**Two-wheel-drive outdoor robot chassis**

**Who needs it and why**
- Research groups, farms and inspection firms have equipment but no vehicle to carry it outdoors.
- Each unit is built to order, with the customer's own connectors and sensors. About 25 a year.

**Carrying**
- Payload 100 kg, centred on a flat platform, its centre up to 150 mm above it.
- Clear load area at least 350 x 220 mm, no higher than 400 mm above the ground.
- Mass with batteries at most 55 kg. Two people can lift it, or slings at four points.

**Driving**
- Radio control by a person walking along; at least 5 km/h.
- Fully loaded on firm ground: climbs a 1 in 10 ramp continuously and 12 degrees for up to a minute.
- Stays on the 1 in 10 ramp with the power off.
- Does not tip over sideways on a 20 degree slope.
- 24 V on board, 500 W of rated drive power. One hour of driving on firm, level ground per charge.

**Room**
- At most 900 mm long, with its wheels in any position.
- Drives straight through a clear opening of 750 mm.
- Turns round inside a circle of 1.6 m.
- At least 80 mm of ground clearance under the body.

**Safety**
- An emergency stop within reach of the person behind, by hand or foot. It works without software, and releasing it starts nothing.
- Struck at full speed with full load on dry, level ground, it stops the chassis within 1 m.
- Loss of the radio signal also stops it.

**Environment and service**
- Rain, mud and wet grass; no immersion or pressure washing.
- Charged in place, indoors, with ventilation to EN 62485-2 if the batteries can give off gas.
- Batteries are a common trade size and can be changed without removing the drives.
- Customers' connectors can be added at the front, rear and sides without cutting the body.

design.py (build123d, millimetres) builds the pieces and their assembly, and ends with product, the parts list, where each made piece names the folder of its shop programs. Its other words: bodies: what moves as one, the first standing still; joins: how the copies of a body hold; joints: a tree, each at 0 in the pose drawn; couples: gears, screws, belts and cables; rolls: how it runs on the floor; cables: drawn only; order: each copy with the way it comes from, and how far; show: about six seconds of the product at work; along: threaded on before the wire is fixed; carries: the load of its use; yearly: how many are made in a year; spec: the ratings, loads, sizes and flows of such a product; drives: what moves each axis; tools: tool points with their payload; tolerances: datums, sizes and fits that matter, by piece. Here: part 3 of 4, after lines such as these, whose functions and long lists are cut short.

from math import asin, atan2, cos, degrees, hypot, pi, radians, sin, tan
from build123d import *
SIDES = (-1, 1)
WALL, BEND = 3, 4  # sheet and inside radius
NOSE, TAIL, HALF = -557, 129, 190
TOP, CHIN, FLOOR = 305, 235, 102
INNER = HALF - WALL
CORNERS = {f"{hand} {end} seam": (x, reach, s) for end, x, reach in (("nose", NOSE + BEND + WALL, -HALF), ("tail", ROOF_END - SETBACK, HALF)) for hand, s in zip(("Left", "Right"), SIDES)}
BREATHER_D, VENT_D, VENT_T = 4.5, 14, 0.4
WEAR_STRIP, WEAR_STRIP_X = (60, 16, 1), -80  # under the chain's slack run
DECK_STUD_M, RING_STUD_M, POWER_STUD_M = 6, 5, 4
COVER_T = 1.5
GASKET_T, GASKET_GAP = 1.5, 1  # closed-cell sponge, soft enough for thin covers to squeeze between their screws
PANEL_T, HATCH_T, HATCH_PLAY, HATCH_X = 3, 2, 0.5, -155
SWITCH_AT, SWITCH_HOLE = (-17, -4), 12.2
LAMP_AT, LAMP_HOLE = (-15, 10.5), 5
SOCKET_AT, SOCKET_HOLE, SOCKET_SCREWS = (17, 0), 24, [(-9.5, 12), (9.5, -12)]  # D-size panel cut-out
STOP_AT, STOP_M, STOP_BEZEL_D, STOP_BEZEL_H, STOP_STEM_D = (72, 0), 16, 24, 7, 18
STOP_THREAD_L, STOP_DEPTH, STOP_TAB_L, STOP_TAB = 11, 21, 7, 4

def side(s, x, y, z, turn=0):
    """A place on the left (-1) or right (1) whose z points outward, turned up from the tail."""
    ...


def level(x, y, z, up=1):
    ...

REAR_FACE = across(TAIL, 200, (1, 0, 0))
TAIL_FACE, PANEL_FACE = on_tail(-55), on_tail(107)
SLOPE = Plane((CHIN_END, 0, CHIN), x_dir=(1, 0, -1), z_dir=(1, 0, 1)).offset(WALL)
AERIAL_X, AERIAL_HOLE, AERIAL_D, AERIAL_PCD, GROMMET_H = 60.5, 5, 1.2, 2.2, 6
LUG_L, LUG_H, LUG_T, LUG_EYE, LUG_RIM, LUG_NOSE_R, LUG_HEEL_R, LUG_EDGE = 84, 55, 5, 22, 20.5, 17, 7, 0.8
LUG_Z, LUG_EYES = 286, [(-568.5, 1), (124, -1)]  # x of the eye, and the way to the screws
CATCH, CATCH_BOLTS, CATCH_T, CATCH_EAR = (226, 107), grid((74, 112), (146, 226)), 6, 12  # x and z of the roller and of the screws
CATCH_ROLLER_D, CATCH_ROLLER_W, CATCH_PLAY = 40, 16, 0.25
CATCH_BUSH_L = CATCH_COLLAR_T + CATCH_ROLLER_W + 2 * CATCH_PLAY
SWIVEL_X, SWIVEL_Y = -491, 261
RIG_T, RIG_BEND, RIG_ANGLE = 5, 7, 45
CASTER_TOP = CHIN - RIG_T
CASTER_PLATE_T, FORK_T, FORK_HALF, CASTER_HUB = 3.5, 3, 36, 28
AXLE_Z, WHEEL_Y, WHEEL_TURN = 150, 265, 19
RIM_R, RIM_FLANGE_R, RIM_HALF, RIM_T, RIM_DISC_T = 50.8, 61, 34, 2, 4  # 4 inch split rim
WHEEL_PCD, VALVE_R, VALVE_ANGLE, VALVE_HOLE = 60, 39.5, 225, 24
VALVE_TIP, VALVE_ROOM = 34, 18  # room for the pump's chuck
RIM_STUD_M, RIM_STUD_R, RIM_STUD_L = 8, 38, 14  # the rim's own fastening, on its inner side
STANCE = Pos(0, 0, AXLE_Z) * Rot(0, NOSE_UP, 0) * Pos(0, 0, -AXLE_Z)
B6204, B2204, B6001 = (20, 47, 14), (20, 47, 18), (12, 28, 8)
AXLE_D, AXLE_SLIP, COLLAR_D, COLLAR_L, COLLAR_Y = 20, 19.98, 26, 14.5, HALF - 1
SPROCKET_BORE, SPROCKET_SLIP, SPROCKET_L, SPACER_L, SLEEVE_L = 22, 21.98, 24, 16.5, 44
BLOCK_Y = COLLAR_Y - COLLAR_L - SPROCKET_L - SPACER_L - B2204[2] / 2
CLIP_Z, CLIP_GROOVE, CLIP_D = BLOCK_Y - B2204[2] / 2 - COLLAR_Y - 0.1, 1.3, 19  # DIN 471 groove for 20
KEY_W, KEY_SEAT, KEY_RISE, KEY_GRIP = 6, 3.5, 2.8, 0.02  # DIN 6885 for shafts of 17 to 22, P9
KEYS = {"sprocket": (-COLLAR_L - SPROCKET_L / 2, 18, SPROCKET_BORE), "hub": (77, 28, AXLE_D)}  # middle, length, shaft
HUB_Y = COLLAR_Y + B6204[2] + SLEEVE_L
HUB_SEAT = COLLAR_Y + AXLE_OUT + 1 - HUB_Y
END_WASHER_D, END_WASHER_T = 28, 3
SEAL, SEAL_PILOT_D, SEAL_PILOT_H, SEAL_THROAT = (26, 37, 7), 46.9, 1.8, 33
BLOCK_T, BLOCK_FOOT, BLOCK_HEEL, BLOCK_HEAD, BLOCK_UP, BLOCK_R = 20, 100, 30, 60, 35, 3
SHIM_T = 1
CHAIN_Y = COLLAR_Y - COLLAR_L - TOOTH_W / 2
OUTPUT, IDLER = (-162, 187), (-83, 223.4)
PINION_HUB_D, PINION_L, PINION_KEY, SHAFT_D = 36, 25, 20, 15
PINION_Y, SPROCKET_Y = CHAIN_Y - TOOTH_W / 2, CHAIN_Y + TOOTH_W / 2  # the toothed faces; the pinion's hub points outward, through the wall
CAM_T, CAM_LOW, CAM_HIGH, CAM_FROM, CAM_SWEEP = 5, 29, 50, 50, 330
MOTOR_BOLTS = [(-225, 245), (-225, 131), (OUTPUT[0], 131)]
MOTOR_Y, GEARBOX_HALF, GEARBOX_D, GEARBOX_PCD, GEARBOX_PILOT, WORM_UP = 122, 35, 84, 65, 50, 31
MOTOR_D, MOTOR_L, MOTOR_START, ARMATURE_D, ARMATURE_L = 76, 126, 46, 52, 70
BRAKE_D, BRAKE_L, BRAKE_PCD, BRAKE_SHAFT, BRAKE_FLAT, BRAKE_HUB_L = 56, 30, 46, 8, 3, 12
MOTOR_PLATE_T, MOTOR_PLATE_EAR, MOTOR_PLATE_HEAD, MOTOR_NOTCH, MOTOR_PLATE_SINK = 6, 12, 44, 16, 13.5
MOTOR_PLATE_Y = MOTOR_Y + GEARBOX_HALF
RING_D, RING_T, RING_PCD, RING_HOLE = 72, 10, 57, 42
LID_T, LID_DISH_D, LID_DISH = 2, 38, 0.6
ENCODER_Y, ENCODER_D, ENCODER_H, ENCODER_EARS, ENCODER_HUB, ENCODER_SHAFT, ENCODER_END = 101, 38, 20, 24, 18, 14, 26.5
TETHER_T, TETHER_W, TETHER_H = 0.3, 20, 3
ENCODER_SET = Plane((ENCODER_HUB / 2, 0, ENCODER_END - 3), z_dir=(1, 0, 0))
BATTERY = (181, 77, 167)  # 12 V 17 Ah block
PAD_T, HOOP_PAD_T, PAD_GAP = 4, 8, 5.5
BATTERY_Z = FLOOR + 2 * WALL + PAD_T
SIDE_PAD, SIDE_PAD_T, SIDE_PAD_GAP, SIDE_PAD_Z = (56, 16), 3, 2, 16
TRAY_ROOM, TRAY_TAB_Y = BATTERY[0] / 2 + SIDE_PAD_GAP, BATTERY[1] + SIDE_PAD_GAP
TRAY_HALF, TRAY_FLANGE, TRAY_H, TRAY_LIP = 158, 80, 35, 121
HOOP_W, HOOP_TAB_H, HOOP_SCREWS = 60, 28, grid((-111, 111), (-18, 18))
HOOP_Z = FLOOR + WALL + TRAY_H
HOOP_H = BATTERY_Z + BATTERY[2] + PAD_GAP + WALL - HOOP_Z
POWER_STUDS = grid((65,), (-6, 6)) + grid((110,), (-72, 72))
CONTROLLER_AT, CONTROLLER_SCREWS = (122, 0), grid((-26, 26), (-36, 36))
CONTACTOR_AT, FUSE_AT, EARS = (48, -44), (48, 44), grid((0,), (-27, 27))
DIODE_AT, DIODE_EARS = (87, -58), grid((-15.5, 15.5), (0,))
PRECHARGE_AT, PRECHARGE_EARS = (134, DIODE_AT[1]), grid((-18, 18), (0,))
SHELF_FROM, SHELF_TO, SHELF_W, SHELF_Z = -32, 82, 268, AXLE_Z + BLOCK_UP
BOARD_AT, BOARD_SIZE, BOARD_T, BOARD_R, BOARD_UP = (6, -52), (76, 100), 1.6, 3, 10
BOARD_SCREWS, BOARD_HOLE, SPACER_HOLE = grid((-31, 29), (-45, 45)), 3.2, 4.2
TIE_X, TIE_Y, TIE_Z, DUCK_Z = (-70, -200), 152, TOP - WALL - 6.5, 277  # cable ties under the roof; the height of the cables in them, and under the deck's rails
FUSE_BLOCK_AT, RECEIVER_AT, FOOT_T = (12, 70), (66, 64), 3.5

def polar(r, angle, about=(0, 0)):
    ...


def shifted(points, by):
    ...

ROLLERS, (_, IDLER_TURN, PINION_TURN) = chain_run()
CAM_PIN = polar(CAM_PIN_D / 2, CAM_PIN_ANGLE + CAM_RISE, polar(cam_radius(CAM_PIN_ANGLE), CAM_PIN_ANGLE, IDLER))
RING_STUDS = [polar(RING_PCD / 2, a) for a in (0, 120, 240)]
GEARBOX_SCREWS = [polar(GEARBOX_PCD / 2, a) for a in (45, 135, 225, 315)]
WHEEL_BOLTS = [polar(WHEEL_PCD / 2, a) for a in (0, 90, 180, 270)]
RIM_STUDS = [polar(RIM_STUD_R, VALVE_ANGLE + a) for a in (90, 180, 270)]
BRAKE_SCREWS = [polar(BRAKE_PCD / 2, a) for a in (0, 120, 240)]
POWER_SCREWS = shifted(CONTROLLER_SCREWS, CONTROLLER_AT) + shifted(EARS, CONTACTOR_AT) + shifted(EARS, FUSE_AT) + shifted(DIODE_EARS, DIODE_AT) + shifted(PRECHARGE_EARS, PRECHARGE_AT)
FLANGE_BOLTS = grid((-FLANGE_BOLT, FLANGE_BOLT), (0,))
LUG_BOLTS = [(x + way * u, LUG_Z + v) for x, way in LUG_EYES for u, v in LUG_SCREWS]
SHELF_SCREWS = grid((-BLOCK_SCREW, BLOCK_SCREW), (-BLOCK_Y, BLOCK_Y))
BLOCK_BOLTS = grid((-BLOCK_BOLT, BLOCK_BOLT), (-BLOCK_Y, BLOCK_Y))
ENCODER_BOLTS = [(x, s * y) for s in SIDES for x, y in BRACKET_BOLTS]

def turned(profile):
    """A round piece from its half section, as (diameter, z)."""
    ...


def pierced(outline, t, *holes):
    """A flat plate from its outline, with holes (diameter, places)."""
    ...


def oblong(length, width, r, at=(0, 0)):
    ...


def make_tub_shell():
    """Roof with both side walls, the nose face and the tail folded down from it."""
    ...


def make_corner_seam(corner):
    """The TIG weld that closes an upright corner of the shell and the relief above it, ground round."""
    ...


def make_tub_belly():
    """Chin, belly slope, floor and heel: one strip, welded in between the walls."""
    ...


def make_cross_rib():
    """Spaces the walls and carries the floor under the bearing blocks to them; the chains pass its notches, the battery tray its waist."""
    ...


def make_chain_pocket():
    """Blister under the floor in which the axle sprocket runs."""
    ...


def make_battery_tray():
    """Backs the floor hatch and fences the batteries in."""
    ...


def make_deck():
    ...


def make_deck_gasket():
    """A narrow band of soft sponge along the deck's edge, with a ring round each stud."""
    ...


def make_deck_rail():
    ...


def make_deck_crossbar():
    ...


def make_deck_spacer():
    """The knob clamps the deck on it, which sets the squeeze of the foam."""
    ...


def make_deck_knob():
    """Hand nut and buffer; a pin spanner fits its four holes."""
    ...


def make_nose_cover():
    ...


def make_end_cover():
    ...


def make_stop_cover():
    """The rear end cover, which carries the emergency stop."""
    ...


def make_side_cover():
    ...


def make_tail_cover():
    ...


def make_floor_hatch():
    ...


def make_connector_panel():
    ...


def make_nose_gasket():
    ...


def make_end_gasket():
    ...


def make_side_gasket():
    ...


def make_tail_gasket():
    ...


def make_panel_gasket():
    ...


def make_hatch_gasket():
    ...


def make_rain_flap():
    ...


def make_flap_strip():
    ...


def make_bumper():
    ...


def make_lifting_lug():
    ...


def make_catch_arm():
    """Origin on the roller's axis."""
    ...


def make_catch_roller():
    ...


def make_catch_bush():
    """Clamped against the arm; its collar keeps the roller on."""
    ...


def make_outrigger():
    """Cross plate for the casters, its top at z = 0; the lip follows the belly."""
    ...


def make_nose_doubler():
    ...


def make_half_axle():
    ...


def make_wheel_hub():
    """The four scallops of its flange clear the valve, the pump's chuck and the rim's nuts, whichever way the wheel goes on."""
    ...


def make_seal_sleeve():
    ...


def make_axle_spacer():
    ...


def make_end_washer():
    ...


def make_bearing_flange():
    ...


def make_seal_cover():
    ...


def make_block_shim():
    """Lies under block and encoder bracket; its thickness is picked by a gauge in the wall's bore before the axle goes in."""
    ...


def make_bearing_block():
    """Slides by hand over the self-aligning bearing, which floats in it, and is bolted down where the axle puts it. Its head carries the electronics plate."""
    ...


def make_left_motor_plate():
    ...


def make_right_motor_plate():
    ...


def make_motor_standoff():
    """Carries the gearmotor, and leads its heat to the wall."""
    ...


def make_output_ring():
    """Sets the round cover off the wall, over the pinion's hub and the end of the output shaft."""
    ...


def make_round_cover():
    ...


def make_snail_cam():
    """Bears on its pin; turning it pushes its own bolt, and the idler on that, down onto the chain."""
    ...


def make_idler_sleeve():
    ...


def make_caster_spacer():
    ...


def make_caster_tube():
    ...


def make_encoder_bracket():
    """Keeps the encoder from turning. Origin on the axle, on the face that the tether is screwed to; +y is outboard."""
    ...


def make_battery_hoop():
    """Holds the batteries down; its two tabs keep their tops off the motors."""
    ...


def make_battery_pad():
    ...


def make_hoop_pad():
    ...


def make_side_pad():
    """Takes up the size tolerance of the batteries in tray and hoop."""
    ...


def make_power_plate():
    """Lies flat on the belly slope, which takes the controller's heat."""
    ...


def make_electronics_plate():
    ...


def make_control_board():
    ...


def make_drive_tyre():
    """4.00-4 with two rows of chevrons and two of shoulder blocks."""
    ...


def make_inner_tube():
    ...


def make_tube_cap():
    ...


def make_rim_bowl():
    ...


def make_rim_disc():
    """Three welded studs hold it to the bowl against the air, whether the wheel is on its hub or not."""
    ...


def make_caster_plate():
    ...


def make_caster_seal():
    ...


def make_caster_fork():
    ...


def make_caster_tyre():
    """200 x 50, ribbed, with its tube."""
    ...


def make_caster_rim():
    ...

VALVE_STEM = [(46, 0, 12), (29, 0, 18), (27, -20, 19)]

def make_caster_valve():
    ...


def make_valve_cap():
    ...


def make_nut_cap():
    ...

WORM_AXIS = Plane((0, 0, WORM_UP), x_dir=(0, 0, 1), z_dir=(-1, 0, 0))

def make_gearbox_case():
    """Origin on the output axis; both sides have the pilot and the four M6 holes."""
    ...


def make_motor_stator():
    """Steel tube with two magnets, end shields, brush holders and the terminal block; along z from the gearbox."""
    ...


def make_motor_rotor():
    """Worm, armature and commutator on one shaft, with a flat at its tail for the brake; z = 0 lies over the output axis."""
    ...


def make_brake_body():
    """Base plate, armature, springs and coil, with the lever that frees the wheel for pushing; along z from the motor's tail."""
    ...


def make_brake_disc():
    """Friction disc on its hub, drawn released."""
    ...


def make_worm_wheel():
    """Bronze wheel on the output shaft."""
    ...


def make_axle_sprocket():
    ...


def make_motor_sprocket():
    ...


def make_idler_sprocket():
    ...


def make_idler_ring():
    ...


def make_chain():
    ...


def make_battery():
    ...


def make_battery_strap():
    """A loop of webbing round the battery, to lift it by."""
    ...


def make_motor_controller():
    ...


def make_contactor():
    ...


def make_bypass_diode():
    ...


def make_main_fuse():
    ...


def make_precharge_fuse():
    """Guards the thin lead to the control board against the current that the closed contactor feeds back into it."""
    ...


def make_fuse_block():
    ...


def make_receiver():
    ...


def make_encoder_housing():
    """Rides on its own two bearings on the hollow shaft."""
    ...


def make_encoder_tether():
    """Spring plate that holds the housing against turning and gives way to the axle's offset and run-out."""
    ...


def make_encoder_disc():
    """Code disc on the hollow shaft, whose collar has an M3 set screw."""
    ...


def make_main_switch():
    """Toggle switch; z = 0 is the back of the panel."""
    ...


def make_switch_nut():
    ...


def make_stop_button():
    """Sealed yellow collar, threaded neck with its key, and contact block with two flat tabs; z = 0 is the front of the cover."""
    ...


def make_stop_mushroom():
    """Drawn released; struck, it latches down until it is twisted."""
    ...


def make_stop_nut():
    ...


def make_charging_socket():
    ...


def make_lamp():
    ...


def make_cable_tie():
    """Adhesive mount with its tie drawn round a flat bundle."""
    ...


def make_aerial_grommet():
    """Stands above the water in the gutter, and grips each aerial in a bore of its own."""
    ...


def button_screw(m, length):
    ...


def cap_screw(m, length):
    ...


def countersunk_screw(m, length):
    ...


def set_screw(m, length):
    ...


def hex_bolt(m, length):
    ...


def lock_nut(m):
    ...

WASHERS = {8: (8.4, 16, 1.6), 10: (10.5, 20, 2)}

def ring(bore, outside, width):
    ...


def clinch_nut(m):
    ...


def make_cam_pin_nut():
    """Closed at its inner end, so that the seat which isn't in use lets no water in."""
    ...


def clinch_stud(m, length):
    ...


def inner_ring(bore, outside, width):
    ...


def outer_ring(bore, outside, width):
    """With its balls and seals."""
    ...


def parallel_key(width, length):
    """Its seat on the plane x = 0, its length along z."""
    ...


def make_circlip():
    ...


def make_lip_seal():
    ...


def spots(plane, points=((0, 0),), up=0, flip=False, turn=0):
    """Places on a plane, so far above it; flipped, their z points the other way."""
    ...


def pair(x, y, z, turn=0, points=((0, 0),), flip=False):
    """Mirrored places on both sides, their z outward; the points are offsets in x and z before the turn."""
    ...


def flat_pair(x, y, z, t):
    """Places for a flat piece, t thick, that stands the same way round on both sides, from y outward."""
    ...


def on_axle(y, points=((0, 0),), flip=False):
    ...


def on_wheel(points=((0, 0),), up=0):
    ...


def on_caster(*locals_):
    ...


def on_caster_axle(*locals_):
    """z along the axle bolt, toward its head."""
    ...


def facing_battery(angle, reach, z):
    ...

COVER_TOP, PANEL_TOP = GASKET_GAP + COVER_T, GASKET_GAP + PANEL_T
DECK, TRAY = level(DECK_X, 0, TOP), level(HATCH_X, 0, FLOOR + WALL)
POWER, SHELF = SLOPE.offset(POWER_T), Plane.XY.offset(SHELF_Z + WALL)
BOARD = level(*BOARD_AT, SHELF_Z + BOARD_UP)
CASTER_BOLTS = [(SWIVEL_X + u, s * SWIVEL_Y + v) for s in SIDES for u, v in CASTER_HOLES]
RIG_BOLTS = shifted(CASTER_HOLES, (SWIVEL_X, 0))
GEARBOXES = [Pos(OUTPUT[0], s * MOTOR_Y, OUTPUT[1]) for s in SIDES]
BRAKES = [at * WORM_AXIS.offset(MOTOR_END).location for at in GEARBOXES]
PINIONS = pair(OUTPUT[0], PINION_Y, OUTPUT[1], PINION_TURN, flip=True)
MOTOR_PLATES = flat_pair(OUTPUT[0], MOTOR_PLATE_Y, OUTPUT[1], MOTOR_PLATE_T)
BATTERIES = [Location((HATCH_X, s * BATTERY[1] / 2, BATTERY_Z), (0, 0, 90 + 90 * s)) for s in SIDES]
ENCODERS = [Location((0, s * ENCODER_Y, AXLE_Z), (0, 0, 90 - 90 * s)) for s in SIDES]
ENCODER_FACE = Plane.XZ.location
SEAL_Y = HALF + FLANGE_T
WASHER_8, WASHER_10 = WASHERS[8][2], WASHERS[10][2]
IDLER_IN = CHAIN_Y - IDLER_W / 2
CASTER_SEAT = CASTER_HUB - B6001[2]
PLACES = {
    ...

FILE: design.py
    "Lifting lug": [Plane((x, s * (HALF + LUG_T / 2) + way * LUG_T / 2, LUG_Z), x_dir=(way, 0, 0), z_dir=(0, -way, 0)).location for s in SIDES for x, way in LUG_EYES],
    "Lug screw, thread lock": pair(0, HALF + LUG_T, 0, points=LUG_BOLTS),
    "Catch arm": flat_pair(CATCH[0], HALF, CATCH[1], CATCH_T),
    "Catch screw, thread lock": pair(0, HALF + CATCH_T, 0, points=CATCH_BOLTS),
    "Catch roller": pair(CATCH[0], HALF - CATCH_PLAY - CATCH_ROLLER_W, CATCH[1]),
    "Catch bush": pair(CATCH[0], HALF - CATCH_BUSH_L, CATCH[1]),
    "Catch bolt": pair(CATCH[0], HALF - CATCH_BUSH_L, CATCH[1], flip=True),
    "Catch nut": pair(CATCH[0], HALF + CATCH_T, CATCH[1]),
    "Outrigger": [Pos(SWIVEL_X, 0, CHIN)],
    "Nose doubler": [Pos(SWIVEL_X, 0, CHIN + WALL)],
    "Outrigger bolt": spots(Plane.XY, RIG_BOLTS, CASTER_TOP - WASHER_10, True),
    "Outrigger washer": spots(Plane.XY, RIG_BOLTS, CASTER_TOP, True),
    "Outrigger nut": spots(Plane.XY, RIG_BOLTS, CHIN + WALL + RIG_T),
    "Caster plate": on_caster(),
    "Caster seal": on_caster(),
    "Caster fork": on_caster(),
    "Caster bolt": spots(Plane.XY, CASTER_BOLTS, CASTER_TOP - CASTER_PLATE_T, True),
    "Caster washer": spots(Plane.XY, CASTER_BOLTS, CHIN),
    "Caster nut": spots(Plane.XY, CASTER_BOLTS, CHIN + WASHER_10),
    "Nut cap": spots(Plane.XY, CASTER_BOLTS, CHIN + WASHER_10),
    "Caster rim": on_caster_axle(),
    "Caster tyre": on_caster_axle(),
    "Caster valve": on_caster_axle(),
    "Valve cap": on_caster_axle(Plane(VALVE_STEM[-1], z_dir=Vector(VALVE_STEM[-1]) - Vector(VALVE_STEM[-2])).location),
    "Caster bearing inner": on_caster_axle(Pos(0, 0, CASTER_SEAT), Pos(0, 0, -CASTER_SEAT) * Rot(180, 0, 0)),
    "Caster bearing outer": on_caster_axle(Pos(0, 0, CASTER_SEAT), Pos(0, 0, -CASTER_SEAT) * Rot(180, 0, 0)),
    "Caster spacer": on_caster_axle(Pos(0, 0, CASTER_HUB), Pos(0, 0, -CASTER_HUB) * Rot(180, 0, 0)),
    "Caster tube": on_caster_axle(Pos(0, 0, -CASTER_SEAT)),
    "Caster axle": on_caster_axle(Pos(0, 0, FORK_HALF)),
    "Caster axle nut": on_caster_axle(Pos(0, 0, -FORK_HALF) * Rot(180, 0, 0)),
    "Half axle": on_axle(COLLAR_Y),
    "Sprocket key": on_axle(COLLAR_Y + KEYS["sprocket"][0], [(SPROCKET_BORE / 2 - KEY_SEAT, 0)]),
    "Hub key": on_axle(COLLAR_Y + KEYS["hub"][0], [(AXLE_D / 2 - KEY_SEAT, 0)]),
    "Axle sprocket": on_axle(SPROCKET_Y),
    "Axle set screw, thread lock": [at * Plane((SPROCKET_BORE / 2 - KEY_SEAT + KEY_W + 8, 0, -SPROCKET_L / 2 - 2), z_dir=(1, 0, 0)).location for at in on_axle(SPROCKET_Y)],
    "Axle spacer": on_axle(BLOCK_Y + B2204[2] / 2),
    "Outer bearing inner": on_axle(COLLAR_Y),
    "Outer bearing outer": on_axle(COLLAR_Y),
    "Block bearing inner": on_axle(BLOCK_Y - B2204[2] / 2),
    "Block bearing outer": on_axle(BLOCK_Y - B2204[2] / 2),
    "Circlip": on_axle(COLLAR_Y + CLIP_Z - 0.05, flip=True),
    "Bearing flange": pair(0, HALF, AXLE_Z),
    "Seal cover": pair(0, SEAL_Y, AXLE_Z),
    "Lip seal": pair(0, SEAL_Y, AXLE_Z),
    "Flange bolt, thread lock": pair(0, SEAL_Y + SEAL[2], AXLE_Z, points=FLANGE_BOLTS),
    "Flange nut": pair(0, INNER, AXLE_Z, points=FLANGE_BOLTS, flip=True),
    "Bearing block": flat_pair(0, BLOCK_Y - BLOCK_T / 2, AXLE_Z, BLOCK_T),
    "Block shim": [Location((0, 0, FLOOR + WALL), (0, 0, 90 - 90 * s)) for s in SIDES],
    "Block washer": spots(Plane.XY, BLOCK_BOLTS, FLOOR, True),
    "Block bolt, thread lock": spots(Plane.XY, BLOCK_BOLTS, FLOOR - WASHER_8, True),
    "Seal sleeve": on_axle(COLLAR_Y + B6204[2]),
    "Wheel hub": on_axle(HUB_Y),
    "End washer": on_axle(HUB_Y + HUB_SEAT),
    "End screw, thread lock": on_axle(HUB_Y + HUB_SEAT + END_WASHER_T),
    "Drive tyre": on_wheel(),
    "Inner tube": on_wheel(),
    "Rim bowl": on_wheel(),
    "Rim disc": on_wheel(),
    "Rim nut": [at * Rot(180, 0, 0) for at in on_wheel(RIM_STUDS, RIM_HALF - RIM_T)],
    "Tube cap": on_wheel([polar(VALVE_R, VALVE_ANGLE)], VALVE_TIP),
    "Wheel screw, thread lock": on_wheel(WHEEL_BOLTS, RIM_HALF + RIM_DISC_T),
    "Gearbox case": GEARBOXES,
    "Motor stator": [at * WORM_AXIS.offset(MOTOR_START).location for at in GEARBOXES],
    "Motor rotor": [at * WORM_AXIS.location for at in GEARBOXES],
    "Worm wheel": pair(OUTPUT[0], MOTOR_Y, OUTPUT[1], PINION_TURN),
    "Brake body": BRAKES,
    "Brake disc": BRAKES,
    "Brake screw, thread lock": [at * Pos(u, v, BRAKE_L) for at in BRAKES for u, v in BRAKE_SCREWS],
    "Motor key": pair(OUTPUT[0], PINION_Y + PINION_L / 2, OUTPUT[1], PINION_TURN, [(SHAFT_D / 2 - 3, 0)]),
    "Motor sprocket": PINIONS,
    "Motor set screw, thread lock": [at * Plane((SHAFT_D / 2 + 2 + 8, 0, -PINION_L / 2 - 2), z_dir=(1, 0, 0)).location for at in PINIONS],
    "Left motor plate": MOTOR_PLATES[:1],
    "Right motor plate": MOTOR_PLATES[1:],
    "Gearbox screw, thread lock": pair(OUTPUT[0], MOTOR_PLATE_Y + MOTOR_PLATE_T, OUTPUT[1], points=GEARBOX_SCREWS),
    "Motor standoff": pair(0, MOTOR_PLATE_Y + MOTOR_PLATE_T, 0, points=MOTOR_BOLTS),
    "Standoff screw, thread lock": pair(0, MOTOR_PLATE_Y, 0, points=MOTOR_BOLTS, flip=True),
    "Motor washer": pair(0, HALF, 0, points=MOTOR_BOLTS),
    "Motor bolt, thread lock": pair(0, HALF + WASHER_8, 0, points=MOTOR_BOLTS),
    "Output ring": pair(OUTPUT[0], HALF, OUTPUT[1]),
    "Round cover": pair(OUTPUT[0], HALF + RING_T, OUTPUT[1]),
    "Ring nut": pair(OUTPUT[0], HALF + RING_T + LID_T, OUTPUT[1], points=RING_STUDS),
    "Chain": [side(-1, 0, -s * CHAIN_Y, 0).location for s in SIDES],
    "Idler sprocket": pair(IDLER[0], CHAIN_Y, IDLER[1], IDLER_TURN),
    "Idler bearing ring": pair(IDLER[0], CHAIN_Y, IDLER[1]),
    "Idler sleeve": pair(IDLER[0], INNER, IDLER[1], flip=True),
    "Idler washer": pair(IDLER[0], IDLER_IN, IDLER[1], flip=True),
    "Idler nut": pair(IDLER[0], IDLER_IN - END_WASHER_T, IDLER[1], flip=True),
    "Snail cam": flat_pair(IDLER[0], HALF, IDLER[1], CAM_T),
    "Cam washer": pair(IDLER[0], HALF + CAM_T, IDLER[1]),
    "Cam bolt": pair(IDLER[0], HALF + CAM_T + WASHER_8, IDLER[1]),
    "Cam pin, thread lock": pair(CAM_PIN[0], HALF, CAM_PIN[1]),
    "Encoder bracket": ENCODERS,
    "Bracket nut": spots(Plane.XY, ENCODER_BOLTS, FLOOR + WALL + SHIM_T + WALL),
    "Bracket bolt, thread lock": spots(Plane.XY, ENCODER_BOLTS, FLOOR, True),
    "Encoder housing": [at * ENCODER_FACE for at in ENCODERS],
    "Encoder tether": [at * ENCODER_FACE for at in ENCODERS],
    "Encoder disc": [at * ENCODER_FACE for at in ENCODERS],
    "Encoder set screw, thread lock": [at * ENCODER_FACE * ENCODER_SET.location for at in ENCODERS],
    "Encoder screw": [at * ENCODER_FACE * Pos(s * ENCODER_EARS, 0, TETHER_T) for at in ENCODERS for s in SIDES],
    "Battery pad": spots(TRAY, up=WALL),
    "Side pad": [facing_battery(a, TRAY_ROOM, FLOOR + WALL + SIDE_PAD_Z) for a in (0, 180)]
                + [facing_battery(a, TRAY_TAB_Y, z) for z in (FLOOR + WALL + SIDE_PAD_Z, HOOP_Z + HOOP_H - HOOP_TAB_H + SIDE_PAD[1] / 2 + 1) for a in (90, 270)],
    "Battery": BATTERIES,
    "Battery strap": BATTERIES,
    "Hoop pad": [Pos(HATCH_X, 0, BATTERY_Z + BATTERY[2] + PAD_GAP - HOOP_PAD_T)],
    "Battery hoop": [Pos(HATCH_X, 0, HOOP_Z)],
    "Hoop screw, thread lock": spots(TRAY, HOOP_SCREWS, TRAY_H + WALL),
    "Power plate": spots(SLOPE),
    "Power stud": spots(SLOPE, POWER_STUDS, -WALL),
    "Power plate nut": spots(POWER, POWER_STUDS),
    "Motor controller": spots(POWER, [CONTROLLER_AT]),
    "Contactor": spots(POWER, [CONTACTOR_AT]),
    "Main fuse": spots(POWER, [FUSE_AT]),
    "Bypass diode": spots(POWER, [DIODE_AT]),
    "Precharge fuse": spots(POWER, [PRECHARGE_AT]),
    "Power screw": spots(POWER, POWER_SCREWS, FOOT_T),
    "Electronics plate": [Pos(0, 0, SHELF_Z)],
    "Electronics plate screw, thread lock": spots(SHELF, SHELF_SCREWS),
    "Board standoff": spots(BOARD, BOARD_SCREWS, -BOARD_UP),
    "Control board": spots(BOARD),
    "Board screw": spots(BOARD, BOARD_SCREWS, BOARD_T),
    "Fuse block": spots(SHELF, [FUSE_BLOCK_AT]),
    "Fuse block screw": spots(SHELF, shifted(EARS, FUSE_BLOCK_AT), FOOT_T),
    "Radio receiver": spots(SHELF, [RECEIVER_AT]),
    "Cable tie": [level(x, s * TIE_Y, TOP - WALL, -1).location for s in SIDES for x in TIE_X],
    "Aerial grommet": [Pos(AERIAL_X, 0, TOP)],
    "Main switch": spots(PANEL_FACE, [SWITCH_AT], GASKET_GAP),
    "Switch nut": spots(PANEL_FACE, [SWITCH_AT], PANEL_TOP),
    "Lamp": spots(PANEL_FACE, [LAMP_AT], GASKET_GAP - 1),
    "Charging socket": spots(PANEL_FACE, [SOCKET_AT], PANEL_TOP),
    "Socket screw": spots(PANEL_FACE, shifted(SOCKET_SCREWS, SOCKET_AT), PANEL_TOP + 2),
    "Emergency stop button": spots(REAR_FACE, [STOP_AT], COVER_TOP),
    "Stop mushroom": spots(REAR_FACE, [STOP_AT], COVER_TOP),
    "Stop nut": spots(REAR_FACE, [STOP_AT], GASKET_GAP, True),
}


def copies(piece, shape):
    return [STANCE * at * shape for at in PLACES[piece]]


if __name__ == "__main__":
    assembly = Compound(children=[
        *copies("Tub shell", make_tub_shell()),  # Tub shell
        *copies("Tub belly", make_tub_belly()),  # Tub belly
        *copies("Left nose seam", make_corner_seam(CORNERS["Left nose seam"])),  # Left nose seam
        *copies("Right nose seam", make_corner_seam(CORNERS["Right nose seam"])),  # Right nose seam
        *copies("Left tail seam", make_corner_seam(CORNERS["Left tail seam"])),  # Left tail seam
        *copies("Right tail seam", make_corner_seam(CORNERS["Right tail seam"])),  # Right tail seam
        *copies("Chain pocket", make_chain_pocket()),  # Chain pocket
        *copies("Cross rib", make_cross_rib()),  # Cross rib
        *copies("Wear strip", pierced(oblong(*WEAR_STRIP[:2], 2), WEAR_STRIP[2])),  # Wear strip
        *copies("Vent membrane", turned([(0, 0), (VENT_D, 0), (VENT_D, VENT_T), (0, VENT_T)])),  # Vent membrane
        *copies("Battery tray", make_battery_tray()),  # Battery tray
        *copies("Shell nut M4", clinch_nut(4)),  # Shell nut M4
        *copies("Shell nut M5", clinch_nut(5)),  # Shell nut M5
        *copies("Cam pin nut", make_cam_pin_nut()),  # Cam pin nut
        *copies("Shell nut M6", clinch_nut(6)),  # Shell nut M6
        *copies("Tray nut", clinch_nut(5)),  # Tray nut
        *copies("Deck stud", clinch_stud(DECK_STUD_M, 22)),  # Deck stud
        *copies("Ring stud", clinch_stud(RING_STUD_M, 25)),  # Ring stud
        *copies("Deck gasket", make_deck_gasket()),  # Deck gasket
        *copies("Deck", make_deck()),  # Deck
        *copies("Deck rail", make_deck_rail()),  # Deck rail
        *copies("Deck crossbar", make_deck_crossbar()),  # Deck crossbar
        *copies("Deck spacer", make_deck_spacer()),  # Deck spacer
        *copies("Deck knob", make_deck_knob()),  # Deck knob
        *copies("Nose gasket", make_nose_gasket()),  # Nose gasket
        *copies("Nose cover", make_nose_cover()),  # Nose cover
        *copies("End gasket", make_end_gasket()),  # End gasket

        *copies("End cover", make_end_cover()),  # End cover
        *copies("Stop cover", make_stop_cover()),  # Stop cover
        *copies("Side gasket", make_side_gasket()),  # Side gasket
        *copies("Side cover", make_side_cover()),  # Side cover
        *copies("Tail gasket", make_tail_gasket()),  # Tail gasket
        *copies("Tail cover", make_tail_cover()),  # Tail cover
        *copies("Panel gasket", make_panel_gasket()),  # Panel gasket
        *copies("Connector panel", make_connector_panel()),  # Connector panel
        *copies("Hatch gasket", make_hatch_gasket()),  # Hatch gasket
        *copies("Floor hatch", make_floor_hatch()),  # Floor hatch
        *copies("Cover screw M4, thread lock", button_screw(4, 8)),  # Cover screw M4, thread lock
        *copies("Cover screw M5, thread lock", button_screw(5, 8)),  # Cover screw M5, thread lock
        *copies("Panel screw, thread lock", button_screw(4, 12)),  # Panel screw, thread lock
        *copies("Rain flap", make_rain_flap()),  # Rain flap
        *copies("Flap strip", make_flap_strip()),  # Flap strip
        *copies("Strip screw, thread lock", countersunk_screw(4, 12)),  # Strip screw, thread lock
        *copies("Bumper", make_bumper()),  # Bumper
        *copies("Bumper screw, thread lock", button_screw(4, 12)),  # Bumper screw, thread lock
        *copies("Lifting lug", make_lifting_lug()),  # Lifting lug
        *copies("Lug screw, thread lock", button_screw(6, 16)),  # Lug screw, thread lock
        *copies("Catch arm", make_catch_arm()),  # Catch arm
        *copies("Catch screw, thread lock", button_screw(6, 16)),  # Catch screw, thread lock
        *copies("Catch roller", make_catch_roller()),  # Catch roller
        *copies("Catch bush", make_catch_bush()),  # Catch bush
        *copies("Catch bolt", hex_bolt(8, 35)),  # Catch bolt
        *copies("Catch nut", lock_nut(8)),  # Catch nut
        *copies("Outrigger", make_outrigger()),  # Outrigger
        *copies("Nose doubler", make_nose_doubler()),  # Nose doubler
        *copies("Outrigger bolt", hex_bolt(10, 30)),  # Outrigger bolt
        *copies("Outrigger washer", ring(*WASHERS[10])),  # Outrigger washer
        *copies("Outrigger nut", lock_nut(10)),  # Outrigger nut
        *copies("Caster plate", make_caster_plate()),  # Caster plate
        *copies("Caster seal", make_caster_seal()),  # Caster seal
        *copies("Caster fork", make_caster_fork()),  # Caster fork
        *copies("Caster bolt", hex_bolt(10, 25)),  # Caster bolt
        *copies("Caster washer", ring(*WASHERS[10])),  # Caster washer
        *copies("Caster nut", lock_nut(10)),  # Caster nut
        *copies("Nut cap", make_nut_cap()),  # Nut cap
        *copies("Caster rim", make_caster_rim()),  # Caster rim
        *copies("Caster tyre", make_caster_tyre()),  # Caster tyre
        *copies("Caster valve", make_caster_valve()),  # Caster valve
        *copies("Valve cap", make_valve_cap()),  # Valve cap
        *copies("Caster bearing inner", inner_ring(*B6001)),  # Caster bearing inner
        *copies("Caster bearing outer", outer_ring(*B6001)),  # Caster bearing outer
        *copies("Caster spacer", make_caster_spacer()),  # Caster spacer
        *copies("Caster tube", make_caster_tube()),  # Caster tube
        *copies("Caster axle", hex_bolt(12, 90)),  # Caster axle
        *copies("Caster axle nut", lock_nut(12)),  # Caster axle nut
        *copies("Half axle", make_half_axle()),  # Half axle
        *copies("Sprocket key", parallel_key(KEY_W, KEYS["sprocket"][1])),  # Sprocket key
        *copies("Hub key", parallel_key(KEY_W, KEYS["hub"][1])),  # Hub key
        *copies("Axle sprocket", make_axle_sprocket()),  # Axle sprocket
        *copies("Axle set screw, thread lock", set_screw(6, 8)),  # Axle set screw, thread lock
        *copies("Axle spacer", make_axle_spacer()),  # Axle spacer
        *copies("Outer bearing inner", inner_ring(*B6204)),  # Outer bearing inner
        *copies("Outer bearing outer", outer_ring(*B6204)),  # Outer bearing outer
        *copies("Block bearing inner", inner_ring(*B2204)),  # Block bearing inner
        *copies("Block bearing outer", outer_ring(*B2204)),  # Block bearing outer
        *copies("Circlip", make_circlip()),  # Circlip
        *copies("Bearing flange", make_bearing_flange()),  # Bearing flange
        *copies("Seal cover", make_seal_cover()),  # Seal cover
        *copies("Lip seal", make_lip_seal()),  # Lip seal
        *copies("Flange bolt, thread lock", hex_bolt(8, 30)),  # Flange bolt, thread lock
        *copies("Flange nut", clinch_nut(8)),  # Flange nut
        *copies("Bearing block", make_bearing_block()),  # Bearing block
        *copies("Block shim", make_block_shim()),  # Block shim
        *copies("Block washer", ring(*WASHERS[8])),  # Block washer
        *copies("Block bolt, thread lock", hex_bolt(8, 20)),  # Block bolt, thread lock
        *copies("Seal sleeve", make_seal_sleeve()),  # Seal sleeve
        *copies("Wheel hub", make_wheel_hub()),  # Wheel hub
        *copies("End washer", make_end_washer()),  # End washer
        *copies("End screw, thread lock", cap_screw(8, 20)),  # End screw, thread lock
        *copies("Drive tyre", make_drive_tyre()),  # Drive tyre
        *copies("Inner tube", make_inner_tube()),  # Inner tube
        *copies("Rim bowl", make_rim_bowl()),  # Rim bowl
        *copies("Rim disc", make_rim_disc()),  # Rim disc
        *copies("Rim nut", lock_nut(RIM_STUD_M)),  # Rim nut
        *copies("Tube cap", make_tube_cap()),  # Tube cap
        *copies("Wheel screw, thread lock", button_screw(8, 20)),  # Wheel screw, thread lock
        *copies("Gearbox case", make_gearbox_case()),  # Gearbox case
        *copies("Motor stator", make_motor_stator()),  # Motor stator
        *copies("Motor rotor", make_motor_rotor()),  # Motor rotor
        *copies("Worm wheel", make_worm_wheel()),  # Worm wheel
        *copies("Brake body", make_brake_body()),  # Brake body
        *copies("Brake disc", make_brake_disc()),  # Brake disc
        *copies("Brake screw, thread lock", cap_screw(3, 35)),  # Brake screw, thread lock
        *copies("Motor key", parallel_key(5, PINION_KEY)),  # Motor key
        *copies("Motor sprocket", make_motor_sprocket()),  # Motor sprocket
        *copies("Motor set screw, thread lock", set_screw(6, 8)),  # Motor set screw, thread lock
        *copies("Left motor plate", make_left_motor_plate()),  # Left motor plate
        *copies("Right motor plate", make_right_motor_plate()),  # Right motor plate
        *copies("Gearbox screw, thread lock", countersunk_screw(6, 16)),  # Gearbox screw, thread lock
        *copies("Motor standoff", make_motor_standoff()),  # Motor standoff
        *copies("Standoff screw, thread lock", button_screw(8, 16)),  # Standoff screw, thread lock
        *copies("Motor washer", ring(*WASHERS[8])),  # Motor washer
        *copies("Motor bolt, thread lock", hex_bolt(8, 16)),  # Motor bolt, thread lock
        *copies("Output ring", make_output_ring()),  # Output ring
        *copies("Round cover", make_round_cover()),  # Round cover
        *copies("Ring nut", lock_nut(5)),  # Ring nut
        *copies("Chain", make_chain()),  # Chain
        *copies("Idler sprocket", make_idler_sprocket()),  # Idler sprocket
        *copies("Idler bearing ring", make_idler_ring()),  # Idler bearing ring
        *copies("Idler sleeve", make_idler_sleeve()),  # Idler sleeve
        *copies("Idler washer", make_end_washer()),  # Idler washer
        *copies("Idler nut", lock_nut(8)),  # Idler nut
        *copies("Snail cam", make_snail_cam()),  # Snail cam
        *copies("Cam washer", ring(*WASHERS[8])),  # Cam washer
        *copies("Cam bolt", hex_bolt(8, 50)),  # Cam bolt
        *copies("Cam pin, thread lock", cap_screw(5, 8)),  # Cam pin, thread lock
        *copies("Encoder bracket", make_encoder_bracket()),  # Encoder bracket
        *copies("Bracket nut", clinch_nut(5)),  # Bracket nut
        *copies("Bracket bolt, thread lock", hex_bolt(5, 10)),  # Bracket bolt, thread lock
        *copies("Encoder housing", make_encoder_housing()),  # Encoder housing
        *copies("Encoder tether", make_encoder_tether()),  # Encoder tether
        *copies("Encoder disc", make_encoder_disc()),  # Encoder disc
        *copies("Encoder set screw, thread lock", set_screw(3, 4)),  # Encoder set screw, thread lock
        *copies("Encoder screw", cap_screw(3, 8)),  # Encoder screw
        *copies("Battery pad", make_battery_pad()),  # Battery pad
        *copies("Side pad", make_side_pad()),  # Side pad
        *copies("Battery", make_battery()),  # Battery
        *copies("Battery strap", make_battery_strap()),  # Battery strap
        *copies("Hoop pad", make_hoop_pad()),  # Hoop pad
        *copies("Battery hoop", make_battery_hoop()),  # Battery hoop
        *copies("Hoop screw, thread lock", button_screw(5, 12)),  # Hoop screw, thread lock
        *copies("Power plate", make_power_plate()),  # Power plate
        *copies("Power stud", clinch_stud(POWER_STUD_M, 16)),  # Power stud
        *copies("Power plate nut", lock_nut(POWER_STUD_M)),  # Power plate nut
        *copies("Motor controller", make_motor_controller()),  # Motor controller
        *copies("Contactor", make_contactor()),  # Contactor
        *copies("Main fuse", make_main_fuse()),  # Main fuse
        *copies("Bypass diode", make_bypass_diode()),  # Bypass diode
        *copies("Precharge fuse", make_precharge_fuse()),  # Precharge fuse
        *copies("Power screw", cap_screw(3, 8)),  # Power screw
        *copies("Electronics plate", make_electronics_plate()),  # Electronics plate
        *copies("Electronics plate screw, thread lock", button_screw(5, 12)),  # Electronics plate screw, thread lock
        *copies("Board standoff", ring(3, SPACER_HOLE, BOARD_UP)),  # Board standoff
        *copies("Control board", make_control_board()),  # Control board
        *copies("Board screw", button_screw(3, 6)),  # Board screw
        *copies("Fuse block", make_fuse_block()),  # Fuse block
        *copies("Fuse block screw", cap_screw(3, 8)),  # Fuse block screw
        *copies("Radio receiver", make_receiver()),  # Radio receiver
        *copies("Cable tie", make_cable_tie()),  # Cable tie
        *copies("Aerial grommet", make_aerial_grommet()),  # Aerial grommet
        *copies("Main switch", make_main_switch()),  # Main switch
        *copies("Switch nut", make_switch_nut()),  # Switch nut
        *copies("Lamp", make_lamp()),  # Lamp
        *copies("Charging socket", make_charging_socket()),  # Charging socket
        *copies("Socket screw", button_screw(3, 6)),  # Socket screw
        *copies("Emergency stop button", make_stop_button()),  # Emergency stop button
        *copies("Stop mushroom", make_stop_mushroom()),  # Stop mushroom
        *copies("Stop nut", make_stop_nut()),  # Stop nut
    ])


# ---------------------------------------------------------------- the product

def every(*pieces):
    return [f"{piece}-{k + 1}" for piece in pieces for k in range(len(PLACES[piece]))]


def on(s, *pieces):
    """The copies of these pieces on one side."""
    return [f"{piece}-{k + 1}" for piece in pieces for k, at in enumerate(PLACES[piece]) if s * at.position.Y > 0]


def place(copy):
    piece, _, number = copy.rpartition("-")
    return PLACES[piece][int(number) - 1]


def point(at, *local):
    return [round(v, 3) for v in (at * Pos(*local)).position]


def way(at, *local):
    return [round(v, 6) + 0 for v in (at * Pos(*local)).position - at.position]


def fit(names, travel=15, sense=1):
    """Steps that bring copies in along their own axes, one step for each direction."""
    steps = {}
    for name in names:
        steps.setdefault(tuple(way(place(name), 0, 0, sense)), []).append(name)
    return [put(together, direction, travel) for direction, together in steps.items()]


def put(names, direction=None, travel=30):
    return {"put": names, "from": way(STANCE, *direction), "travel": travel} if direction else {"put": names}


def lower(names, *path):
    """A step through the deck opening: the moves from the place outward, then straight up."""
    return {"put": names, "path": [way(STANCE, *move) for move in (*path, (0, 0, 240))]}


def made(folder, material, finish, **more):
    return {"folder": folder, "material": material, "finish": finish, **more}


def bought(name, material, finish, grams, **more):
    return {"bought": name, "material": material, "finish": finish, "grams": grams, **more}


def thread(d, pitch, start, end, male=False):
    return {"male": male, "d": d, "pitch": pitch, "from": list(start), "to": list(end)}


SHEET, BAR, STAINLESS, TURNED_STAINLESS, EPDM = "aluminium 5052-H32", "aluminium 6061-T6", "stainless steel 304", "stainless steel 303", "rubber EPDM"
ANGLE = "aluminium 6063-T6"
BLUE, GREY = "#1553a3 paint", "#d3dae2 paint"
GEARMOTOR = "DC motor 24 V 250 W 3000 rpm with worm gearbox 15:1, thermistor, interference suppressed"
BRAKE, BLOCK_BEARING = "spring-applied brake 1 N m, 24 V 7 W, with hand release", "self-aligning ball bearing 2204-2RS, 20 x 47 x 18"
DRIVE_WHEEL, CASTER, CASTER_WHEEL = "pneumatic wheel 4.00-4 on a split rim", "swivel caster housing, plate 137 x 105, 240 high", "pneumatic caster wheel 200 x 50"
IDLER_UNIT, ENCODER = "idler sprocket 06B-1, 21 teeth, with ball bearing", "hollow-shaft incremental encoder 500 lines 5 V, bore 10, with its own bearings and a spring tether"
STOP_UNIT = "emergency stop button 16 mm, red mushroom 40 on a yellow collar 50, latching, twist release, positive-opening NC contact 24 V 2 A, IP65"
STANDARD = {
    "BEARING 6001": ["Caster bearing inner", "Caster bearing outer"],
    "BEARING 6204": ["Outer bearing inner", "Outer bearing outer"],
    "CLINCH M4": ["Shell nut M4"],
    "CLINCH M5": ["Shell nut M5", "Tray nut", "Bracket nut"],
    "CLINCH M6": ["Shell nut M6"],
    "ISO7040 M10": ["Outrigger nut", "Caster nut"],
    "ISO7040 M12": ["Caster axle nut"],
    "ISO10511 M4": ["Power plate nut"],
    "ISO7040 M5": ["Ring nut"],
    "ISO7040 M8": ["Idler nut", "Catch nut"],
    "ISO10642 M4x12": ["Strip screw, thread lock"],
    "ISO10642 M6x16": ["Gearbox screw, thread lock"],
    "ISO4017 M10x25": ["Caster bolt"],
    "ISO4017 M10x30": ["Outrigger bolt"],
    "ISO4017 M5x10": ["Bracket bolt, thread lock"],
    "ISO4017 M8x16": ["Motor bolt, thread lock"],
    "ISO4017 M8x20": ["Block bolt, thread lock"],
    "ISO4017 M8x30": ["Flange bolt, thread lock"],
    "ISO4017 M8x35": ["Catch bolt"],
    "ISO4017 M8x50": ["Cam bolt"],
    "ISO4026 M3x4": ["Encoder set screw, thread lock"],
    "ISO4026 M6x8": ["Axle set screw, thread lock", "Motor set screw, thread lock"],
    "ISO4762 M3x35": ["Brake screw, thread lock"],
    "ISO4762 M3x8": ["Encoder screw", "Power screw", "Fuse block screw"],
    "ISO4762 M5x8": ["Cam pin, thread lock"],
    "ISO4762 M8x20": ["End screw, thread lock"],
    "ISO7089 M10": ["Outrigger washer", "Caster washer"],
    "ISO7089 M8": ["Block washer", "Motor washer", "Cam washer"],
    "ISO7380 M3x6": ["Board screw", "Socket screw"],
    "ISO7380 M4x12": ["Panel screw, thread lock", "Bumper screw, thread lock"],
    "ISO7380 M4x8": ["Cover screw M4, thread lock"],
    "ISO7380 M5x12": ["Electronics plate screw, thread lock", "Hoop screw, thread lock"],
    "ISO7380 M5x8": ["Cover screw M5, thread lock"],
    "ISO7380 M6x16": ["Lug screw, thread lock", "Catch screw, thread lock"],
    "ISO7380 M8x16": ["Standoff screw, thread lock"],
    "ISO7380 M8x20": ["Wheel screw, thread lock"],
    "STANDOFF M3x10": ["Board standoff"],
    "STUD M4x16": ["Power stud"],
    "STUD M5x25": ["Ring stud"],
    "STUD M6x22": ["Deck stud"],
}
PIECES = {
    "Tub shell": made("tub_shell", SHEET, BLUE),
    "Tub belly": made("tub_belly", SHEET, BLUE),
    "Chain pocket": made("chain_pocket", BAR, BLUE),
    "Cross rib": made("cross_rib", SHEET, BLUE),
    "Battery tray": made("battery_tray", SHEET, BLUE),
    "Floor hatch": made("floor_hatch", SHEET, BLUE),
    "Deck": made("deck", BAR, "#e6eaee paint"),
    "Deck rail": made("deck_rail", ANGLE, "aluminium"),
    "Deck crossbar": made("deck_crossbar", ANGLE, "aluminium"),
    "Deck gasket": made("deck_gasket", "foam", "black rubber"),
    "Deck spacer": made("deck_spacer", SHEET, "aluminium"),
    "Deck knob": made("deck_knob", "acetal (POM)", "black plastic"),
    "Nose cover": made("nose_cover", STAINLESS, "stainless steel"),
    "End cover": made("end_cover", STAINLESS, "stainless steel"),
    "Stop cover": made("stop_cover", STAINLESS, "stainless steel"),
    "Side cover": made("side_cover", STAINLESS, "stainless steel"),
    "Tail cover": made("tail_cover", STAINLESS, "stainless steel"),
    "Round cover": made("round_cover", STAINLESS, "stainless steel"),
    "Connector panel": made("connector_panel", SHEET, "aluminium"),
    **{f"{name} gasket": made(f"{name.lower()}_gasket", "foam", "black rubber") for name in ("Nose", "End", "Side", "Tail", "Panel", "Hatch")},
    "Rain flap": made("rain_flap", EPDM, "black rubber"),
    "Flap strip": made("flap_strip", SHEET, "aluminium"),
    "Bumper": made("bumper", "HDPE", "black plastic"),
    "Lifting lug": made("lifting_lug", BAR, "aluminium"),
    "Catch arm": made("catch_arm", BAR, "aluminium"),
    "Catch roller": made("catch_roller", "acetal (POM)", "black plastic"),
    "Catch bush": made("catch_bush", TURNED_STAINLESS, "stainless steel"),
    "Outrigger": made("outrigger", SHEET, GREY),
    "Nose doubler": made("nose_doubler", SHEET, "aluminium"),
    "Caster spacer": made("caster_spacer", TURNED_STAINLESS, "stainless steel"),
    "Caster tube": made("caster_tube", TURNED_STAINLESS, "stainless steel"),
    "Half axle": made("half_axle", "steel C45", "zinc steel"),
    "Axle spacer": made("axle_spacer", TURNED_STAINLESS, "stainless steel"),
    "Seal sleeve": made("seal_sleeve", TURNED_STAINLESS, "stainless steel"),
    "End washer": made("end_washer", STAINLESS, "stainless steel"),
    "Idler washer": made("end_washer", STAINLESS, "stainless steel"),
    "Wheel hub": made("wheel_hub", BAR, "black anodised aluminium"),
    "Bearing flange": made("bearing_flange", BAR, "black anodised aluminium"),
    "Seal cover": made("seal_cover", BAR, "aluminium"),
    "Bearing block": made("bearing_block", BAR, "aluminium"),
    "Block shim": made("block_shim", SHEET, "aluminium"),
    "Left motor plate": made("left_motor_plate", SHEET, "aluminium"),
    "Right motor plate": made("right_motor_plate", SHEET, "aluminium"),
    "Motor standoff": made("motor_standoff", BAR, "aluminium"),
    "Output ring": made("output_ring", BAR, BLUE),
    "Snail cam": made("snail_cam", BAR, "aluminium"),
    "Idler sleeve": made("idler_sleeve", TURNED_STAINLESS, "stainless steel"),
    "Encoder bracket": made("encoder_bracket", SHEET, "aluminium"),
    "Battery hoop": made("battery_hoop", SHEET, "aluminium"),
    "Battery pad": made("battery_pad", "foam", "dark grey foam"),
    "Hoop pad": made("hoop_pad", "foam", "dark grey foam"),
    "Side pad": made("side_pad", "foam", "dark grey foam"),
    "Power plate": made("power_plate", SHEET, "aluminium"),
    "Electronics plate": made("electronics_plate", SHEET, "aluminium"),
    "Control board": made("control_board", "FR4", "green"),
    **{name: bought("TIG filler rod AlMg5, 2.4 mm", SHEET, BLUE, 2 if reach < 0 else 4) for name, (_, reach, _) in CORNERS.items()},
    "Drive tyre": bought(DRIVE_WHEEL, "rubber NR", "black rubber", 1250),
    "Inner tube": bought(DRIVE_WHEEL, "rubber", "black rubber", 190),
    "Rim bowl": bought(DRIVE_WHEEL, "steel DC01", "black paint", 480),
    "Rim disc": bought(DRIVE_WHEEL, "steel DC01", "black paint", 345, threads=[thread(RIM_STUD_M, 1.25, (u, v, RIM_HALF), (u, v, RIM_HALF - RIM_STUD_L), True) for u, v in RIM_STUDS]),
    "Rim nut": bought(DRIVE_WHEEL, "bolt steel 23MnB4", "zinc steel", 6, threads=[thread(RIM_STUD_M, 1.25, (0, 0, 0), (0, 0, 6.8))]),
    "Tube cap": bought(DRIVE_WHEEL, "PP", "black plastic", 1),
    "Caster plate": bought(CASTER, "steel DC01", "zinc steel", 560),
    "Caster seal": bought(CASTER, "HDPE", "#c0281e plastic", 7),
    "Caster fork": bought(CASTER, "steel DC01", "zinc steel", 700),
    "Caster rim": bought(CASTER_WHEEL, "PP", "black plastic", 110),
    "Caster tyre": bought(CASTER_WHEEL, "rubber NR", "black rubber", 400),
    "Caster valve": bought(CASTER_WHEEL, "brass C360", "brass", 4),
    "Valve cap": bought(CASTER_WHEEL, "PP", "black plastic", 1),
    "Caster axle": bought("hexagon bolt ISO 4014 M12x90", "bolt steel 23MnB4", "zinc steel", 95, threads=[thread(12, 1.75, (0, 0, -68), (0, 0, -90), True)]),
    "Nut cap": bought("nut cap for M10, 16 across flats", "LDPE", "black plastic", 3),
    "Gearbox case": bought(GEARMOTOR, "aluminium A380", "aluminium", 650,
                           threads=[thread(6, 1, (u, s * GEARBOX_HALF, v), (u, s * (GEARBOX_HALF - 13), v)) for s in SIDES for u, v in GEARBOX_SCREWS]),
    "Motor stator": bought(GEARMOTOR, "mild steel S235", "black paint", 1250, threads=[thread(3, 0.5, (u, v, MOTOR_L), (u, v, MOTOR_L - 7)) for u, v in BRAKE_SCREWS]),
    "Motor rotor": bought(GEARMOTOR, "electrical steel M400-50A", "steel", 950),
    "Worm wheel": bought(GEARMOTOR, "phosphor bronze", "bronze", 380),
    "Brake body": bought(BRAKE, "mild steel S235", "zinc steel", 390),
    "Brake disc": bought(BRAKE, "steel C45", "steel", 25),
    "Block bearing inner": bought(BLOCK_BEARING, "bearing steel 100Cr6", "steel", 45),
    "Block bearing outer": bought(BLOCK_BEARING, "bearing steel 100Cr6", "steel", 95),
    "Flange nut": bought("self-clinching nut M8", "case-hardening steel 16MnCr5", "zinc steel", 4, threads=[thread(8, 1.25, (0, 0, -0.9), (0, 0, 5.5))]),
    "Cam pin nut": bought("blind self-clinching nut M5", "case-hardening steel 16MnCr5", "zinc steel", 2, threads=[thread(5, 0.8, (0, 0, -0.9), (0, 0, 6.5))]),
    "Wear strip": bought("self-adhesive polyamide wear tape 16 x 1", "PA6", "white plastic", 1),
    "Axle sprocket": bought("sprocket 06B-1, 32 teeth, bore 22 H7 with keyway", "steel C45", "blackened steel", 460,
                            threads=[thread(6, 1, (23, 0, -SPROCKET_L / 2 - 2), (SPROCKET_BORE / 2 + KEY_RISE, 0, -SPROCKET_L / 2 - 2))]),
    "Motor sprocket": bought("sprocket 06B-1, 17 teeth, bore 15 H7 with keyway", "steel C45", "blackened steel", 195,
                             threads=[thread(6, 1, (PINION_HUB_D / 2, 0, -PINION_L / 2 - 2), (SHAFT_D / 2 + 2.3, 0, -PINION_L / 2 - 2))]),
    "Idler sprocket": bought(IDLER_UNIT, "steel C45", "blackened steel", 140),
    "Idler bearing ring": bought(IDLER_UNIT, "bearing steel 100Cr6", "steel", 30),
    "Chain": bought("roller chain 06B-1, 60 links with a joining link", "steel C45", "steel", 235),
    "Sprocket key": bought("parallel key DIN 6885 A 6x6x18", "steel C45", "steel", 5),
    "Hub key": bought("parallel key DIN 6885 A 6x6x28", "steel C45", "steel", 7),
    "Motor key": bought("parallel key DIN 6885 A 5x5x20", "steel C45", "steel", 4),
    "Circlip": bought("circlip DIN 471 20x1.2", "spring steel", "blackened steel", 2, flexible=True),
    "Lip seal": bought("radial shaft seal 26x37x7", "rubber NBR", "black rubber", 6),
    "Encoder housing": bought(ENCODER, "PA6-GF30", "black plastic", 35),
    "Encoder tether": bought(ENCODER, "stainless spring steel 301", "stainless steel", 2, flexible=True),
    "Encoder disc": bought(ENCODER, BAR, "aluminium", 8, threads=[thread(3, 0.5, ENCODER_SET.origin, ENCODER_SET.offset(-4).origin)]),
    "Battery": bought("sealed lead-acid battery 12 V 17 Ah", "ABS", "dark grey plastic", 5500),
    "Battery strap": bought("sewn loop of polyester webbing 20 x 1", "fabric", "red fabric", 12),
    "Bypass diode": bought("power diode 100 V 60 A, insulated base", "PA6-GF30 V0", "black plastic", 30),
    "Motor controller": bought("dual motor controller 24 V, 2 x 25 A, 50 A peak", BAR, "black anodised aluminium", 110),
    "Contactor": bought("contactor 100 A, coil 24 V 4 W", "PA6-GF30 V0", "black plastic", 110),
    "Main fuse": bought("fuse holder with MIDI fuse 60 A 32 V", "PA6-GF30 V0", "red plastic", 35),
    "Precharge fuse": bought("fuse holder with blade fuse 2 A 32 V", "PA6-GF30 V0", "black plastic", 12),
    "Fuse block": bought("fuse block with blade fuses 2 A and 7.5 A", "PA6-GF30 V0", "black plastic", 35),
    "Radio receiver": bought("radio receiver 2.4 GHz 5 V with outside aerials", "ABS", "dark grey plastic", 14),
    "Cable tie": bought("cable tie 4.8 on an adhesive mount 25 x 25", "PA6", "black plastic", 3),
    "Vent membrane": bought("self-adhesive vent 14, acrylic membrane on nylon fleece", "PA6", "white plastic", 0.1),
    "Aerial grommet": bought("sealing grommet for a 5 mm hole, three leads of 1.2", EPDM, "black rubber", 0.3),
    "Main switch": bought("sealed toggle switch 24 V 10 A", "PA6-GF30 V0", "black plastic", 22, threads=[thread(12, 0.75, (0, 0, 0), (0, 0, 11), True)]),
    "Switch nut": bought("sealing nut M12x0.75", "PA6", "black plastic", 3, threads=[thread(12, 0.75, (0, 0, 0), (0, 0, 8))]),
    "Charging socket": bought("charging socket, D size, 2 poles 30 A", "PA6-GF30 V0", "black plastic", 14),
    "Emergency stop button": bought(STOP_UNIT, "PA6-GF30 V0", "#f5c400 plastic", 16, threads=[thread(STOP_M, 1, (0, 0, -COVER_T), (0, 0, -STOP_THREAD_L), True)]),
    "Stop mushroom": bought(STOP_UNIT, "PA6-GF30 V0", "#d0201a plastic", 9),
    "Stop nut": bought("panel nut M16x1", "PA6-GF30", "black plastic", 1, threads=[thread(STOP_M, 1, (0, 0, 0), (0, 0, 4))]),
    "Lamp": {"bought": "LED 5", "finish": "#35d23a plastic"},
    **{piece: {"bought": name, **({"finish": "stainless steel"} if name.startswith(("ISO7380", "ISO10642", "ISO4762")) else {})} for name, pieces in STANDARD.items() for piece in pieces},
}

HAND = {-1: "left", 1: "right"}
UP, DOWN = (0, 0, 1), (0, 0, -1)
BODIES, JOINTS, COUPLES, DRIVES, JOINS, CASTER_STEPS, DRIVE_STEPS, WHEEL_STEPS = {"frame": ["Tub shell-1"]}, [], [], [], [], [], [], []
